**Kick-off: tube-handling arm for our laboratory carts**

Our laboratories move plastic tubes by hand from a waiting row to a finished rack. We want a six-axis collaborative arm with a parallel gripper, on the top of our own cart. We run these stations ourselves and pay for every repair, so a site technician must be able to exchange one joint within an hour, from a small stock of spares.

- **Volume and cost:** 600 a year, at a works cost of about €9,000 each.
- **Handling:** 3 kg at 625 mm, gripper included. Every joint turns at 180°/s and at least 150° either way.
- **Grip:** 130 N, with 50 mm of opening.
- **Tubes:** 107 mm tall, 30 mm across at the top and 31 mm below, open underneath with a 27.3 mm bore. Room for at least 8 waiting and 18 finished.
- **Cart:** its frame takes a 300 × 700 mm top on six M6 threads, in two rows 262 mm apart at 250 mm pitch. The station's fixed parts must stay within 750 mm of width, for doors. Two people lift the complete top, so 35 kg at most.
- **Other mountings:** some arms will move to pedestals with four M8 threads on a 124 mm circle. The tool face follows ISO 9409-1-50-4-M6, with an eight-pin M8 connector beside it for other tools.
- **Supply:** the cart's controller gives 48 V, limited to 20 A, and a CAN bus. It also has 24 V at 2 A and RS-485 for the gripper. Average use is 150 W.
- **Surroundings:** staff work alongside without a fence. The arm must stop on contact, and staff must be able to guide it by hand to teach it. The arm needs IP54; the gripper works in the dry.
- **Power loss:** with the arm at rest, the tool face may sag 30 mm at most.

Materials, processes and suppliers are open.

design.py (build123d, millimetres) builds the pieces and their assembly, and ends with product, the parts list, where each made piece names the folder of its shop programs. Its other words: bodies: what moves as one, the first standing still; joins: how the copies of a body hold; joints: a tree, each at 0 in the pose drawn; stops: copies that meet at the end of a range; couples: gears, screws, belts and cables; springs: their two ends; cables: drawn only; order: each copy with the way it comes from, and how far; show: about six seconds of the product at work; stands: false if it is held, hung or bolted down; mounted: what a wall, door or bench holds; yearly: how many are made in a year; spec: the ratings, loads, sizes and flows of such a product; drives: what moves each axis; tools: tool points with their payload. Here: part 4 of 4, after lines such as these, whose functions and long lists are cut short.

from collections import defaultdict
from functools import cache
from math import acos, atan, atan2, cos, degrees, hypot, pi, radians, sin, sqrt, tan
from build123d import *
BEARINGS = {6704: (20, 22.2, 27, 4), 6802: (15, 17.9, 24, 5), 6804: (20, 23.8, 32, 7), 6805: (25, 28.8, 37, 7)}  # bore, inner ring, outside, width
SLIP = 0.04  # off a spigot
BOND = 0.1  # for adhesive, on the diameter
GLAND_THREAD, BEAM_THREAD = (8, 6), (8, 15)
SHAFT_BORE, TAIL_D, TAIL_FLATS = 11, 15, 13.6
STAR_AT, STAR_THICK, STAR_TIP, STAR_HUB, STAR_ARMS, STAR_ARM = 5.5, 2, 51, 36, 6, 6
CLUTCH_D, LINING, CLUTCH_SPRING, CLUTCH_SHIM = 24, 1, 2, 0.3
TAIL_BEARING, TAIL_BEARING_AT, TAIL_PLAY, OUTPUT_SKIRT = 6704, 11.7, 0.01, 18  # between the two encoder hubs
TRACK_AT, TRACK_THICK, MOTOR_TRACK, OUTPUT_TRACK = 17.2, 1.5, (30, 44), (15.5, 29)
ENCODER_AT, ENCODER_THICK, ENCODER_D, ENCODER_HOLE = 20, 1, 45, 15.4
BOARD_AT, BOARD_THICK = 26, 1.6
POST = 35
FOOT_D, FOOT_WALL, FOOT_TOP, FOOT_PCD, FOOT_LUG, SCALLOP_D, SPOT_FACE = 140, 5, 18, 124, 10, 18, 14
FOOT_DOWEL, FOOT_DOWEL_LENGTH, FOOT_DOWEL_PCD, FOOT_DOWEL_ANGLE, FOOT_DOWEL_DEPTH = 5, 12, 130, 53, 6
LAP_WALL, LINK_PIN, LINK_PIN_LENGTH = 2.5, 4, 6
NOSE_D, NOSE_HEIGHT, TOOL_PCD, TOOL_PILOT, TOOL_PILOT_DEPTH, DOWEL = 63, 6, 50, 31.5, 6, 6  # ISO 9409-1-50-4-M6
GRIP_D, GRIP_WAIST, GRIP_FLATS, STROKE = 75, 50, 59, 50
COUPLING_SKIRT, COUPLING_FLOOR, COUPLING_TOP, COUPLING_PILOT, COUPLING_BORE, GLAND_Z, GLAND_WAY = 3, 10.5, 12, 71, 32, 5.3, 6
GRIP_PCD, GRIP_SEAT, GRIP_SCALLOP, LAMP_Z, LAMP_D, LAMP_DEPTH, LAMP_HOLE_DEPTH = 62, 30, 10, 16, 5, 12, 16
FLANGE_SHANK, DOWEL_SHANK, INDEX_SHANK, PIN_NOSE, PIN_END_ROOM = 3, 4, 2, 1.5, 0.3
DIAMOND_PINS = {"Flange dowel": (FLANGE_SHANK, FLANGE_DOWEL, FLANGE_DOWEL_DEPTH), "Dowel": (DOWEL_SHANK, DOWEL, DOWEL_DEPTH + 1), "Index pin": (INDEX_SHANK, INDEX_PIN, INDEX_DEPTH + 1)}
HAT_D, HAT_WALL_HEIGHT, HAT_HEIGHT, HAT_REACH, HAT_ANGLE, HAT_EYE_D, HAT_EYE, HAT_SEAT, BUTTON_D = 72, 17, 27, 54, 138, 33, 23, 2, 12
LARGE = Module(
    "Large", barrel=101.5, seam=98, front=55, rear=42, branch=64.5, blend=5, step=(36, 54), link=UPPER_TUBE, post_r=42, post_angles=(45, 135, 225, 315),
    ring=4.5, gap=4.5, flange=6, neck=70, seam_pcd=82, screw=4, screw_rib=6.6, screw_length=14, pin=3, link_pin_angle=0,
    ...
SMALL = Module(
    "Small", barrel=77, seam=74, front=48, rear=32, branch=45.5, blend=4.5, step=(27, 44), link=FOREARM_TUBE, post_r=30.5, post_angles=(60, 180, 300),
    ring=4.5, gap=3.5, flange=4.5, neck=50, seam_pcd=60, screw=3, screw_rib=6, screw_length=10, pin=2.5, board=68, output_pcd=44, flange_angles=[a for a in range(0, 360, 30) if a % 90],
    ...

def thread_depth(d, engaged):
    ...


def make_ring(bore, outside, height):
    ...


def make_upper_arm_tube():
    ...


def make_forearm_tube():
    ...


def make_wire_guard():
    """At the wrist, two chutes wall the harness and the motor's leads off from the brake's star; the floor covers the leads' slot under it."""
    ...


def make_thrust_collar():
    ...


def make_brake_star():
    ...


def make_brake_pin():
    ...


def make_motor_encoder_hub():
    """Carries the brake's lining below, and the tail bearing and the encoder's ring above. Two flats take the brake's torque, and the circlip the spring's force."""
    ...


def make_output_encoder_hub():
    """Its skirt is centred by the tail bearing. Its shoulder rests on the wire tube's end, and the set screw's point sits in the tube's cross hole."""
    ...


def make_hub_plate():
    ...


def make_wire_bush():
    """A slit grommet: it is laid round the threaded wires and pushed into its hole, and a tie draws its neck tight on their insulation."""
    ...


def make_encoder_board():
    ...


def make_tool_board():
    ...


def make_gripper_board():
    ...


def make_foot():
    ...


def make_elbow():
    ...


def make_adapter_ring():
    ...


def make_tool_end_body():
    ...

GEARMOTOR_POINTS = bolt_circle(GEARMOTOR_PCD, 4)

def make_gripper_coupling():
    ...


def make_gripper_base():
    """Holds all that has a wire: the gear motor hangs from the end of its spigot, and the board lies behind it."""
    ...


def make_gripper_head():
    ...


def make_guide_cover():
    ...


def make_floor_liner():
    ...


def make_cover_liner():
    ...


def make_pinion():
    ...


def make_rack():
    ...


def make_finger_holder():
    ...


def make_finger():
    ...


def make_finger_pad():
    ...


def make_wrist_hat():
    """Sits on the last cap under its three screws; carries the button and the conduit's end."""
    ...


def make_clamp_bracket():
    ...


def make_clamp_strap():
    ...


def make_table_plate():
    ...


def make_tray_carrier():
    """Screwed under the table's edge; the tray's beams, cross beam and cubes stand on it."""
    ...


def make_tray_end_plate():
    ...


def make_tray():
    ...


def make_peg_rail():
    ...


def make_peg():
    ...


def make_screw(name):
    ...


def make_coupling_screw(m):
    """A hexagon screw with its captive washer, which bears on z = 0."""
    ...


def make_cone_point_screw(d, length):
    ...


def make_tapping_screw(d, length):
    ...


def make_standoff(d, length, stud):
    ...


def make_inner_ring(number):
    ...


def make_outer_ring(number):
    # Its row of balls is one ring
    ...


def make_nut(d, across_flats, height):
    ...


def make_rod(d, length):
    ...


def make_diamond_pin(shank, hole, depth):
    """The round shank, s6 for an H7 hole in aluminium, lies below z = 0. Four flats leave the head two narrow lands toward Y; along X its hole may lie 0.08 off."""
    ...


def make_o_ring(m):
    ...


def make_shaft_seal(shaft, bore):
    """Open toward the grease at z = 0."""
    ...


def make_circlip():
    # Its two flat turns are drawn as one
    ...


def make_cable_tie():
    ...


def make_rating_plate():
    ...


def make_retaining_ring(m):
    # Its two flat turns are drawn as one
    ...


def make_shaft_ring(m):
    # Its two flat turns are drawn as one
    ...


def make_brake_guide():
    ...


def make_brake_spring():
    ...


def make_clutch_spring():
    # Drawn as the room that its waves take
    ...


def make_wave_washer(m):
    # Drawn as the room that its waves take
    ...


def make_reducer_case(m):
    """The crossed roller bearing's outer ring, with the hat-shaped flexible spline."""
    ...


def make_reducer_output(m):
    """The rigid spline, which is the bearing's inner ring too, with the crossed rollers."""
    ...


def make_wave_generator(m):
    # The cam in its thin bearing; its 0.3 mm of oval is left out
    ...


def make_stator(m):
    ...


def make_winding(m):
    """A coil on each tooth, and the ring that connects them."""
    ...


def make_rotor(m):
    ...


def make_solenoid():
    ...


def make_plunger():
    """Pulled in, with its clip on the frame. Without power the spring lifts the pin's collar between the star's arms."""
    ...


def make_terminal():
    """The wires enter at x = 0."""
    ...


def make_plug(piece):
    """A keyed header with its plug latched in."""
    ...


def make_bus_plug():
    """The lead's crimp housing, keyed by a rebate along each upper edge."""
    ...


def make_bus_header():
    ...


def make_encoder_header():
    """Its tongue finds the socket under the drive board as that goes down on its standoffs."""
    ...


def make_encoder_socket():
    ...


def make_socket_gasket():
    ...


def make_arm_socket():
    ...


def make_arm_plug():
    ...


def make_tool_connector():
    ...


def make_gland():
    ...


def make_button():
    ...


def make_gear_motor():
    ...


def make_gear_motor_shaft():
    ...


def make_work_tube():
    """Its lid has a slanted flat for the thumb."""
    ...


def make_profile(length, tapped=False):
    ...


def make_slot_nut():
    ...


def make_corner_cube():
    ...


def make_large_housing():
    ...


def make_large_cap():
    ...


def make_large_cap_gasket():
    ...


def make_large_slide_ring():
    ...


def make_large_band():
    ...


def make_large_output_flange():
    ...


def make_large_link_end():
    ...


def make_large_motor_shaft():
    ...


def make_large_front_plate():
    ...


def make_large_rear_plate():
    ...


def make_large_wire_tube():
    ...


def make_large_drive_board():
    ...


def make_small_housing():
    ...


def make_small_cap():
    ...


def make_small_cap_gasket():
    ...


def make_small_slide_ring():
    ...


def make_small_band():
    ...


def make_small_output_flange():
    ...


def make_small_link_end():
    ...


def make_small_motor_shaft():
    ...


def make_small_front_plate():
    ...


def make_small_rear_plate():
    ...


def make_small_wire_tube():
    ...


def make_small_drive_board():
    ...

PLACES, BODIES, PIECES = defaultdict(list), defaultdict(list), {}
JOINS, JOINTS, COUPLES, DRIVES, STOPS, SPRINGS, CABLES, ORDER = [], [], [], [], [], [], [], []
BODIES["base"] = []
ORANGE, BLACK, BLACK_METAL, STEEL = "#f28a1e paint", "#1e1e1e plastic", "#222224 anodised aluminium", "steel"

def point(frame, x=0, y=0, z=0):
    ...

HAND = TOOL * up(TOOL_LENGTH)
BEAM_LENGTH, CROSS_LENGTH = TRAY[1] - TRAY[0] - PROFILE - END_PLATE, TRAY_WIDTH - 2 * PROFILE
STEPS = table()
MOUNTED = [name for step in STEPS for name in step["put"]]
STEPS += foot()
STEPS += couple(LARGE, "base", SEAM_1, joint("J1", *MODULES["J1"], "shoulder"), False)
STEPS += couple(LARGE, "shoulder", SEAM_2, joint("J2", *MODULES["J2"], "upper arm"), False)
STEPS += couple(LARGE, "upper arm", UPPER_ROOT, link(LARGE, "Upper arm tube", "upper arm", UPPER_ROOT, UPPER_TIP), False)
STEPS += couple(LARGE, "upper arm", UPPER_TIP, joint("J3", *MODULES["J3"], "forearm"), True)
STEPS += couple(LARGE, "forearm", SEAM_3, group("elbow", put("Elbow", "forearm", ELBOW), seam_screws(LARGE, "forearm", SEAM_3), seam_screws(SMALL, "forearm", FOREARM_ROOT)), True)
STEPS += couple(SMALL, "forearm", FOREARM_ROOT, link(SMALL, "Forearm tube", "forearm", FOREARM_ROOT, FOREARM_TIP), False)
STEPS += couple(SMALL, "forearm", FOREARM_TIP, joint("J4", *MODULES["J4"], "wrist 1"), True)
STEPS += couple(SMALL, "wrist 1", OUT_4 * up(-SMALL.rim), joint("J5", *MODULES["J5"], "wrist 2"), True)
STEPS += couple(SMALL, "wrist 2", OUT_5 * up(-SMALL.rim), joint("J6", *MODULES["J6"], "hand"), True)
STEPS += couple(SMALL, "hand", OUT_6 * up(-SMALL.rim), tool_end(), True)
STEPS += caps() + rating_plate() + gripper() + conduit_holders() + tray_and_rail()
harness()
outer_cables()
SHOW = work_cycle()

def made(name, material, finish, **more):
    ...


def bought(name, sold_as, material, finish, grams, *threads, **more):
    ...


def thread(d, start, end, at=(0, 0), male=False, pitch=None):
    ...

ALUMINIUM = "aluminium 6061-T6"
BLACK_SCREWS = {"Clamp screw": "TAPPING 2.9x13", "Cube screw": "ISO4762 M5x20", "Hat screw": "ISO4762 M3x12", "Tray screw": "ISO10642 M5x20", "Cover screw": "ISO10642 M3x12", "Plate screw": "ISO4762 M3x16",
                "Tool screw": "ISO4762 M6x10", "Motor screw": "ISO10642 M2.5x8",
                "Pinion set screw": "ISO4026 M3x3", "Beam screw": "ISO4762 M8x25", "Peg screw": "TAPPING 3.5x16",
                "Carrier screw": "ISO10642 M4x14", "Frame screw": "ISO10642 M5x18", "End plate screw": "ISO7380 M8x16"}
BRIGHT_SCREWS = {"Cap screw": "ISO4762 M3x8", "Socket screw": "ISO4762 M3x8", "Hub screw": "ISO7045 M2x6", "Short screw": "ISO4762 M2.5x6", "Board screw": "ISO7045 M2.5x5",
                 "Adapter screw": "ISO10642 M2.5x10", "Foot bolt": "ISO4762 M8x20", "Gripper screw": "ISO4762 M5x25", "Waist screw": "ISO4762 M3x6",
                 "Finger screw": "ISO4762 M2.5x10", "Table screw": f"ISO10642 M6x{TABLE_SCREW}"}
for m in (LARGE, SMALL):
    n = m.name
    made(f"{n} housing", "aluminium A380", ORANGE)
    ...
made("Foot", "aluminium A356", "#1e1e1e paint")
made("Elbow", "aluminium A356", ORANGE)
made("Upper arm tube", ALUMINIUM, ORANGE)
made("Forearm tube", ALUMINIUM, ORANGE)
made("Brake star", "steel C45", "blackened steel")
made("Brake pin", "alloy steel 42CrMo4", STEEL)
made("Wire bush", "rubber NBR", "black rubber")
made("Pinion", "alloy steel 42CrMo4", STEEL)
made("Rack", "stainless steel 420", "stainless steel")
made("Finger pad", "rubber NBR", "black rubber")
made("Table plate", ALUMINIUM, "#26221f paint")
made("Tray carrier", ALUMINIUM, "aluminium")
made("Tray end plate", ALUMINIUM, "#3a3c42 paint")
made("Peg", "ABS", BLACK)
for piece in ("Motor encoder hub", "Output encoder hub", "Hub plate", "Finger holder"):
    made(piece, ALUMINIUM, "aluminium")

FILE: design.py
for piece in ("Adapter ring", "Tool end body", "Gripper coupling", "Gripper base", "Gripper head", "Guide cover", "Finger"):
    made(piece, ALUMINIUM, BLACK_METAL)
for piece in ("Encoder board", "Tool board", "Gripper board"):
    made(piece, "FR4", "green plastic")
for piece in ("Wrist hat", "Clamp bracket", "Clamp strap"):
    made(piece, "PA6-GF30", BLACK)
for piece in ("Thrust collar", "Floor liner", "Cover liner"):
    made(piece, "phosphor bronze", "bronze")
for piece in ("Tray", "Peg rail"):
    made(piece, "acetal (POM)", BLACK)
made("Wire guard", "PA6-GF30", BLACK)

for number in BEARINGS:
    PIECES |= {f"Bearing {number} {ring} ring": {"bought": f"BEARING {number}"} for ring in ("inner", "outer")}
for ring, grams in (("inner", 2.3), ("outer", 3.6)):
    bought(f"Bearing {TAIL_BEARING} {ring} ring", f"thin section ball bearing {TAIL_BEARING}-ZZ, 20 x 27 x 4, C3 play", STEEL, STEEL, grams)
PIECES |= {name: {"bought": size, "finish": "blackened steel"} for name, size in BLACK_SCREWS.items()}
PIECES |= {name: {"bought": size, "finish": "zinc steel"} for name, size in BRIGHT_SCREWS.items()}
DOWELS = {"Link pin": (LINK_PIN, LINK_PIN_LENGTH), "Foot dowel": (FOOT_DOWEL, FOOT_DOWEL_LENGTH)}
PIECES |= {name: {"bought": f"ISO2338 {d}x{length}"} for name, (d, length) in DOWELS.items()}
for piece, (shank, d, depth) in DIAMOND_PINS.items():
    bought(piece, f"diamond locating pin, hardened and ground, shank {shank} s6 x {2 * shank}, head {d - SLIP:g} x {depth - PIN_END_ROOM:g}", STEEL, STEEL,
           round(0.012 * shank ** 3 + 0.004 * d * d * depth, 1))
STANDOFFS = {"Cap post": (3, POST, 5), "Encoder standoff": (2.5, ENCODER_AT, 5), "Board standoff": (2.5, BOARD_AT - ENCODER_AT - ENCODER_THICK, 5)}
for piece, (d, length, stud) in STANDOFFS.items():
    bought(piece, f"hexagon standoff M{d} x {length}, male and female", "brass", "nickel", round(0.02 * d * d * length, 1),
           thread(d, 0, -stud, male=True), thread(d, length, length - min(length - 1, 8)))
bought("Set screw", "set screw with cone point ISO 4027 M2.5 x 3", STEEL, "blackened steel", 0.07, thread(2.5, 0, -3, male=True))
bought("Cable tie", "cable tie 1.8 x 71", "PA6", "white plastic", 0.1, flexible=True)
bought("Rating plate", "self-adhesive aluminium rating plate 70 x 35, blank", "aluminium", "aluminium", 2)
bought("Friction washer", "friction washer 24 x 36 x 1, moulded brake lining, dry friction 0.4", "bakelite", "#6b5a3c plastic", 1)
bought("Clutch shim", f"shim ring 15 x 22 x {CLUTCH_SHIM}, in the large joints as thick as the slip trial asks", STEEL, STEEL, 0.5)
bought("Circlip", "spiral retaining ring for a 15 shaft, to the groove of DIN 471", "spring steel", "blackened steel", 0.7, flexible=True)
# The spring pushes 0.55 N with the brake set and 0.77 released, nine times the weight of pin and plunger or more; hot, the solenoid gives twice that.
# Before it pulls, the motor backs the star's arm off the pin.
SOLENOID = "open-frame push solenoid 48 V, conical pole, 1 W to hold 2.5 N, 0.31 A for 50 ms to pull, 1.2 N at its 2.5 mm stroke when hot"
bought("Brake solenoid", SOLENOID, STEEL, "zinc steel", 13)
bought("Brake plunger", SOLENOID, STEEL, STEEL, 3)
bought("Brake spring", "compression spring 0.4 x 9.5 x 12, 0.087 N/mm", "spring steel", STEEL, 0.1)
bought("Brake guide", "hardened and ground bush DIN 179 A 5 x 8 x 12", STEEL, STEEL, 2.9)
bought("Motor encoder ring", "absolute magnetic encoder ring 30 x 44, nonius tracks of 32 and 31 pole pairs, poles 2 wide", "ferrite", "#4a3a30 plastic", 6)
bought("Output encoder ring", "absolute magnetic encoder ring 15.5 x 29, nonius tracks of 32 and 31 pole pairs, poles 1.28 wide", "ferrite", "#4a3a30 plastic", 3.5)
bought("Power terminal", "screw terminal, 2 poles at 5, 24 A", "PA6", "#6fbf73 plastic", 2)
for piece in ("Bus header", "Bus plug"):
    bought(piece, "latching header and plug, side entry, 2 poles at 2", "PA6", "white plastic", 0.2)
bought("Motor plug", "keyed header and plug, 3 poles at 3, 12 A", "PA6", "white plastic", 1)
bought("Brake plug", "keyed header and plug, top entry, 3 poles at 1.5", "PA6", "white plastic", 0.3)
bought("Signal plug", "keyed header and plug, side entry, 8 poles at 1", "PA6", "#e8e0c8 plastic", 0.2)
bought("Encoder header", "keyed board-to-board header, 8 poles at 1, for a 5 mm stack", "PA6", BLACK, 0.2)
bought("Encoder socket", "keyed board-to-board socket, 8 poles at 1, for a 5 mm stack", "PA6", BLACK, 0.2)
bought("Gripper plug", "keyed header and plug, side entry, 10 poles at 1.25, 3 A", "PA6", "white plastic", 0.5)
bought("Supply plug", "latching header and plug, side entry, 4 poles at 2, 3 A", "PA6", "white plastic", 0.6)
bought("Arm socket", "flanged circular socket size 20, 48 V 25 A with bus contacts", "zinc", "nickel", 45, thread(22, 4, 14, male=True, pitch=1))
bought("Socket gasket", "flat gasket for a flanged socket size 20", "rubber NBR", "black rubber", 1)
bought("Arm plug", "circular cable plug size 20, 48 V 25 A with bus contacts", "zinc", "nickel", 60, thread(22, 6, 14, pitch=1))
bought("Tool connector", "M8 panel connector, 8 pins, with its cap", "brass", "nickel", 9, thread(8, 0, -8, male=True, pitch=1))
bought("Cable gland", "M8 brass cable gland for 3 to 5 mm, with a strain relief sleeve", "brass", "bronze", 9, thread(8, 0, -6, male=True))
bought("Cable bush", "rubber cable sleeve 4 x 6.2 x 11", "rubber CR", "black rubber", 0.25)
bought("Gripper lamp", "blue indicator lamp 5 mm, 3 V 20 mA", "PC", "#7f9cff plastic", 0.5)
GEARMOTOR = "brushless gear motor 32 mm, 24 V 2 A, 43 mN m short-time, planetary gearbox 103:1, with Hall sensors and spring brake"
bought("Gripper motor", GEARMOTOR, STEEL, STEEL, 205, *[thread(2.5, 0, -6, at) for at in GEARMOTOR_POINTS])
bought("Gripper motor shaft", GEARMOTOR, STEEL, STEEL, 5)
bought("Button", "push button 12 mm, 24 V, green", "PA6", "#2fb574 plastic", 5, thread(BUTTON_D, 0, -14, male=True, pitch=0.75))
bought("Button nut", "panel nut M12 x 0.75", "brass", "nickel", 1, thread(BUTTON_D, 0, 2, pitch=0.75))
bought("Tray beam", f"slotted profile 40 x 40 x {BEAM_LENGTH}, both ends tapped", "aluminium", "aluminium", 500,
       thread(BEAM_THREAD[0], 0, thread_depth(*BEAM_THREAD)), thread(BEAM_THREAD[0], BEAM_LENGTH, BEAM_LENGTH - thread_depth(*BEAM_THREAD)))
bought("Tray cross beam", f"slotted profile 40 x 40 x {CROSS_LENGTH}", "aluminium", "aluminium", 360)
bought("Corner cube", "corner cube 40", "aluminium", "#3a3c42 paint", 150)
bought("Slot nut", "slot nut 8, M5", STEEL, "zinc steel", 6, thread(5, 0, -5))
bought("Work tube", "white plastic tube 30 x 107", "PP", "white plastic", 14, prop=True)


def copies(piece, shape=None):
    shape = shape or make_screw(PIECES[piece]["bought"])
    return [place * shape for place in PLACES[piece]]


if __name__ == "__main__":
    assembly = Compound(children=[
        *copies("Foot", make_foot()),  # Foot
        *copies("Upper arm tube", make_upper_arm_tube()),  # Upper arm tube
        *copies("Elbow", make_elbow()),  # Elbow
        *copies("Forearm tube", make_forearm_tube()),  # Forearm tube
        *copies("Large housing", make_large_housing()),  # Large housing
        *copies("Large cap", make_large_cap()),  # Large cap
        *copies("Large cap gasket", make_large_cap_gasket()),  # Large cap gasket
        *copies("Large slide ring", make_large_slide_ring()),  # Large slide ring
        *copies("Large band", make_large_band()),  # Large band
        *copies("Large output flange", make_large_output_flange()),  # Large output flange
        *copies("Large link end", make_large_link_end()),  # Large link end
        *copies("Large motor shaft", make_large_motor_shaft()),  # Large motor shaft
        *copies("Large front plate", make_large_front_plate()),  # Large front plate
        *copies("Large rear plate", make_large_rear_plate()),  # Large rear plate
        *copies("Large wire tube", make_large_wire_tube()),  # Large wire tube
        *copies("Large drive board", make_large_drive_board()),  # Large drive board
        *copies("Large reducer", make_reducer_case(LARGE)),  # Large reducer
        *copies("Large reducer output", make_reducer_output(LARGE)),  # Large reducer output
        *copies("Large wave generator", make_wave_generator(LARGE)),  # Large wave generator
        *copies("Large stator", make_stator(LARGE)),  # Large stator
        *copies("Large winding", make_winding(LARGE)),  # Large winding
        *copies("Large rotor", make_rotor(LARGE)),  # Large rotor
        *copies("Large shaft seal", make_shaft_seal(LARGE.journal, LARGE.seal)),  # Large shaft seal
        *copies("Large hub seal", make_shaft_seal(LARGE.cam_hub, LARGE.hub_seal)),  # Large hub seal
        *copies("Large wave washer", make_wave_washer(LARGE)),  # Large wave washer
        *copies("Large O-ring", make_o_ring(LARGE)),  # Large O-ring
        *copies("Large retaining ring", make_retaining_ring(LARGE)),  # Large retaining ring
        *copies("Large shaft ring", make_shaft_ring(LARGE)),  # Large shaft ring
        *copies("Large coupling screw", make_coupling_screw(LARGE)),  # Large coupling screw
        *copies("Large flange screw"),  # Large flange screw
        *copies("Large locating screw"),  # Large locating screw
        *copies("Large reducer screw"),  # Large reducer screw
        *copies("Large cam screw"),  # Large cam screw
        *copies("Small housing", make_small_housing()),  # Small housing
        *copies("Small cap", make_small_cap()),  # Small cap
        *copies("Small cap gasket", make_small_cap_gasket()),  # Small cap gasket
        *copies("Small slide ring", make_small_slide_ring()),  # Small slide ring
        *copies("Small band", make_small_band()),  # Small band
        *copies("Small output flange", make_small_output_flange()),  # Small output flange
        *copies("Small link end", make_small_link_end()),  # Small link end
        *copies("Small motor shaft", make_small_motor_shaft()),  # Small motor shaft
        *copies("Small front plate", make_small_front_plate()),  # Small front plate
        *copies("Small rear plate", make_small_rear_plate()),  # Small rear plate
        *copies("Small wire tube", make_small_wire_tube()),  # Small wire tube
        *copies("Small drive board", make_small_drive_board()),  # Small drive board
        *copies("Small reducer", make_reducer_case(SMALL)),  # Small reducer
        *copies("Small reducer output", make_reducer_output(SMALL)),  # Small reducer output
        *copies("Small wave generator", make_wave_generator(SMALL)),  # Small wave generator
        *copies("Small stator", make_stator(SMALL)),  # Small stator
        *copies("Small winding", make_winding(SMALL)),  # Small winding
        *copies("Small rotor", make_rotor(SMALL)),  # Small rotor
        *copies("Small shaft seal", make_shaft_seal(SMALL.journal, SMALL.seal)),  # Small shaft seal
        *copies("Small hub seal", make_shaft_seal(SMALL.cam_hub, SMALL.hub_seal)),  # Small hub seal
        *copies("Small wave washer", make_wave_washer(SMALL)),  # Small wave washer
        *copies("Small O-ring", make_o_ring(SMALL)),  # Small O-ring
        *copies("Small retaining ring", make_retaining_ring(SMALL)),  # Small retaining ring
        *copies("Small shaft ring", make_shaft_ring(SMALL)),  # Small shaft ring
        *copies("Small coupling screw", make_coupling_screw(SMALL)),  # Small coupling screw
        *copies("Small flange screw"),  # Small flange screw
        *copies("Small locating screw"),  # Small locating screw
        *copies("Small reducer screw"),  # Small reducer screw
        *copies("Small cam screw"),  # Small cam screw
        *copies("Bearing 6704 inner ring", make_inner_ring(6704)),  # Bearing 6704 inner ring
        *copies("Bearing 6704 outer ring", make_outer_ring(6704)),  # Bearing 6704 outer ring
        *copies("Bearing 6802 inner ring", make_inner_ring(6802)),  # Bearing 6802 inner ring
        *copies("Bearing 6802 outer ring", make_outer_ring(6802)),  # Bearing 6802 outer ring
        *copies("Bearing 6804 inner ring", make_inner_ring(6804)),  # Bearing 6804 inner ring
        *copies("Bearing 6804 outer ring", make_outer_ring(6804)),  # Bearing 6804 outer ring
        *copies("Bearing 6805 inner ring", make_inner_ring(6805)),  # Bearing 6805 inner ring
        *copies("Bearing 6805 outer ring", make_outer_ring(6805)),  # Bearing 6805 outer ring
        *copies("Hub plate", make_hub_plate()),  # Hub plate
        *copies("Wire bush", make_wire_bush()),  # Wire bush
        *copies("Cable tie", make_cable_tie()),  # Cable tie
        *copies("Wire guard", make_wire_guard()),  # Wire guard
        *copies("Thrust collar", make_thrust_collar()),  # Thrust collar
        *copies("Brake star", make_brake_star()),  # Brake star
        *copies("Brake pin", make_brake_pin()),  # Brake pin
        *copies("Motor encoder hub", make_motor_encoder_hub()),  # Motor encoder hub
        *copies("Output encoder hub", make_output_encoder_hub()),  # Output encoder hub
        *copies("Encoder board", make_encoder_board()),  # Encoder board
        *copies("Adapter ring", make_adapter_ring()),  # Adapter ring
        *copies("Tool end body", make_tool_end_body()),  # Tool end body
        *copies("Tool board", make_tool_board()),  # Tool board
        *copies("Tool connector", make_tool_connector()),  # Tool connector
        *copies("Arm socket", make_arm_socket()),  # Arm socket
        *copies("Socket gasket", make_socket_gasket()),  # Socket gasket
        *copies("Arm plug", make_arm_plug()),  # Arm plug
        *copies("Gripper coupling", make_gripper_coupling()),  # Gripper coupling
        *copies("Gripper base", make_gripper_base()),  # Gripper base
        *copies("Gripper head", make_gripper_head()),  # Gripper head
        *copies("Gripper board", make_gripper_board()),  # Gripper board
        *copies("Guide cover", make_guide_cover()),  # Guide cover
        *copies("Floor liner", make_floor_liner()),  # Floor liner
        *copies("Cover liner", make_cover_liner()),  # Cover liner
        *copies("Pinion", make_pinion()),  # Pinion
        *copies("Rack", make_rack()),  # Rack
        *copies("Finger holder", make_finger_holder()),  # Finger holder
        *copies("Finger", make_finger()),  # Finger
        *copies("Finger pad", make_finger_pad()),  # Finger pad
        *copies("Wrist hat", make_wrist_hat()),  # Wrist hat
        *copies("Button", make_button()),  # Button
        *copies("Button nut", make_nut(BUTTON_D, 15, 2)),  # Button nut
        *copies("Clamp bracket", make_clamp_bracket()),  # Clamp bracket
        *copies("Clamp strap", make_clamp_strap()),  # Clamp strap
        *copies("Table plate", make_table_plate()),  # Table plate
        *copies("Tray", make_tray()),  # Tray
        *copies("Peg rail", make_peg_rail()),  # Peg rail
        *copies("Peg", make_peg()),  # Peg
        *copies("Work tube", make_work_tube()),  # Work tube
        *copies("Slot nut", make_slot_nut()),  # Slot nut
        *copies("Rating plate", make_rating_plate()),  # Rating plate
        *copies("Friction washer", make_ring(CLUTCH_D, STAR_HUB, LINING)),  # Friction washer
        *copies("Large clutch wave spring", make_clutch_spring()),  # Large clutch wave spring
        *copies("Small clutch wave spring", make_clutch_spring()),  # Small clutch wave spring
        *copies("Clutch shim", make_ring(TAIL_D + 0.2, CLUTCH_D - 2, CLUTCH_SHIM)),  # Clutch shim
        *copies("Circlip", make_circlip()),  # Circlip
        *copies("Brake solenoid", make_solenoid()),  # Brake solenoid
        *copies("Brake plunger", make_plunger()),  # Brake plunger
        *copies("Brake spring", make_brake_spring()),  # Brake spring
        *copies("Brake guide", make_brake_guide()),  # Brake guide
        *copies("Motor encoder ring", make_ring(*MOTOR_TRACK, TRACK_THICK)),  # Motor encoder ring
        *copies("Output encoder ring", make_ring(*OUTPUT_TRACK, TRACK_THICK)),  # Output encoder ring
        *copies("Power terminal", make_terminal()),  # Power terminal
        *copies("Bus header", make_bus_header()),  # Bus header
        *copies("Bus plug", make_bus_plug()),  # Bus plug
        *copies("Motor plug", make_plug("Motor plug")),  # Motor plug
        *copies("Brake plug", make_plug("Brake plug")),  # Brake plug
        *copies("Signal plug", make_plug("Signal plug")),  # Signal plug
        *copies("Gripper plug", make_plug("Gripper plug")),  # Gripper plug
        *copies("Supply plug", make_plug("Supply plug")),  # Supply plug
        *copies("Encoder header", make_encoder_header()),  # Encoder header
        *copies("Encoder socket", make_encoder_socket()),  # Encoder socket
        *copies("Cable gland", make_gland()),  # Cable gland
        *copies("Cable bush", make_ring(4, GLAND_WAY + 0.2, 11)),  # Cable bush
        *copies("Gripper lamp", make_rod(LAMP_D - BOND, LAMP_DEPTH + 0.5)),  # Gripper lamp
        *copies("Gripper motor", make_gear_motor()),  # Gripper motor
        *copies("Gripper motor shaft", make_gear_motor_shaft()),  # Gripper motor shaft
        *copies("Dowel", make_diamond_pin(*DIAMOND_PINS["Dowel"])),  # Dowel
        *copies("Index pin", make_diamond_pin(*DIAMOND_PINS["Index pin"])),  # Index pin
        *copies("Link pin", make_rod(*DOWELS["Link pin"])),  # Link pin
        *copies("Foot dowel", make_rod(*DOWELS["Foot dowel"])),  # Foot dowel
        *copies("Flange dowel", make_diamond_pin(*DIAMOND_PINS["Flange dowel"])),  # Flange dowel
        *copies("Tray beam", make_profile(BEAM_LENGTH, tapped=True)),  # Tray beam
        *copies("Tray cross beam", make_profile(CROSS_LENGTH)),  # Tray cross beam
        *copies("Tray carrier", make_tray_carrier()),  # Tray carrier
        *copies("Tray end plate", make_tray_end_plate()),  # Tray end plate
        *copies("Corner cube", make_corner_cube()),  # Corner cube
        *copies("Cap post", make_standoff(*STANDOFFS["Cap post"])),  # Cap post
        *copies("Encoder standoff", make_standoff(*STANDOFFS["Encoder standoff"])),  # Encoder standoff
        *copies("Board standoff", make_standoff(*STANDOFFS["Board standoff"])),  # Board standoff
        *copies("Clamp screw", make_tapping_screw(2.9, 13)),  # Clamp screw
        *copies("Hat screw"),  # Hat screw
        *copies("Tray screw"),  # Tray screw
        *copies("Cover screw"),  # Cover screw
        *copies("Plate screw"),  # Plate screw
        *copies("Set screw", make_cone_point_screw(2.5, 3)),  # Set screw
        *copies("Tool screw"),  # Tool screw
        *copies("Motor screw"),  # Motor screw
        *copies("Cap screw"),  # Cap screw
        *copies("Socket screw"),  # Socket screw
        *copies("Hub screw"),  # Hub screw
        *copies("Short screw"),  # Short screw
        *copies("Board screw"),  # Board screw
        *copies("Adapter screw"),  # Adapter screw
        *copies("Gripper screw"),  # Gripper screw
        *copies("Waist screw"),  # Waist screw
        *copies("Finger screw"),  # Finger screw
        *copies("Table screw"),  # Table screw
        *copies("Cube screw"),  # Cube screw
        *copies("Carrier screw"),  # Carrier screw
        *copies("Frame screw"),  # Frame screw
        *copies("End plate screw"),  # End plate screw
        *copies("Peg screw", make_tapping_screw(3.5, 16)),  # Peg screw

        *copies("Beam screw"),  # Beam screw
        *copies("Pinion set screw"),  # Pinion set screw
        *copies("Foot bolt"),  # Foot bolt
    ])

product = {
    "name": "Six-axis collaborative arm, 3 kg, with parallel gripper",
    "yearly": 600,
    "pieces": PIECES,
    "bodies": dict(BODIES),
    "joins": JOINS,
    "joints": JOINTS,  # the six ranges are the controller's, with no stops; it also keeps the arm off the table and off itself
    "stops": STOPS,
    "couples": COUPLES,
    "drives": DRIVES,
    "springs": SPRINGS,
    "tools": [{"on": "Gripper head-1", "at": point(HAND, z=150), "payload_kg": 2}],  # 3 kg at the tool face, less the gripper's 1 kg
    # Rails: 48 V, 3 A on average; the controller fuses and earths it and limits it to 20 A for all six joints together, which the 25 A socket and the 24 A terminals bear.
    #   It runs through the foot's socket, and on the red and black wires from drive board to drive board, J1 to J6, and to the tool board.
    #   Each drive board has bulk capacitors and a 51 V suppressor, and steps down to 12 V 0.2 A (gate drivers), from that to 5 V 0.32 A (encoders) and 3.3 V 0.1 A (processor, bus).
    #   The tool board takes it through a 1 A fuse. One converter gives its own 3.3 V; another, which it switches and which limits at 1.5 A, gives the tool connector 24 V 0.8 A.
    #   That and the four protected low-side outputs are off at reset. The gripper takes 24 V 2 A and RS-485 from the controller, by its own cable through the conduit.
    # Each joint: the motor hangs on the board's three half bridges by three black leads (J1 to J3: 8.6 A, peak 12; J4 to J6: 2 A, peak 4.5); the brake's solenoid
    #   (48 V, 0.31 A to pull, pulsed to hold) on a low-side switch by two black leads; the motor's and the output's encoder, each absolute over a turn,
    #   on the processor's serial port by the stacking connector. Blue is CANH and white CANL at every plug and at the foot's socket, with a crystal at each node and 120 ohms on the tool board.
    # Gripper: motor (2 A, peak 2.4), Hall sensors and brake hang on the gripper board by one ribbon, the lamp by two leads. The hat's button goes through the conduit to an input of the controller.
    # The stop buttons are on the controller and its pendant, which are left out. The drives first slow the arm within their peak torque; after 0.4 s, whatever they have done,
    #   contactors open the arm's 48 V and the gripper's 24 V, and 100 ohms bleed the rail under 41 V in 20 ms. There the bridges switch off, and a comparator on each
    #   drive board drops the solenoid, whatever the processor does. Springs then set the six brake pins and the gripper's brake.
    #   The controller's braking resistor conducts only above 50 V. A coasting motor gives 39 V at most, so only the bleed, 0.05 N m, adds to a slipping star.
    # The four wires twist between the two bushes of each wire tube, with 2 mm of slack; their spare length lies in the branches' wells.
    #   They are drawn straight, and the cables inside the conduit not at all
    "cables": CABLES,
    "order": ORDER + STEPS,
    "show": SHOW,
    "stands": False,
    "mounted": MOUNTED,
    "spec": {"grams": 27000, "volts": 48, "watts": 150, "ip": 54, "mates": [["Tool end body-1", f"PCD {TOOL_PCD}"], ["Foot-1", f"PCD {FOOT_PCD}"]],
             "work": [{"drive": "grip", "by": "motor", "out": "right finger", "travel": STROKE / 2, "newtons": 130, "rated": 3200}]},  # the board sets the force by the current; then the brake holds
}
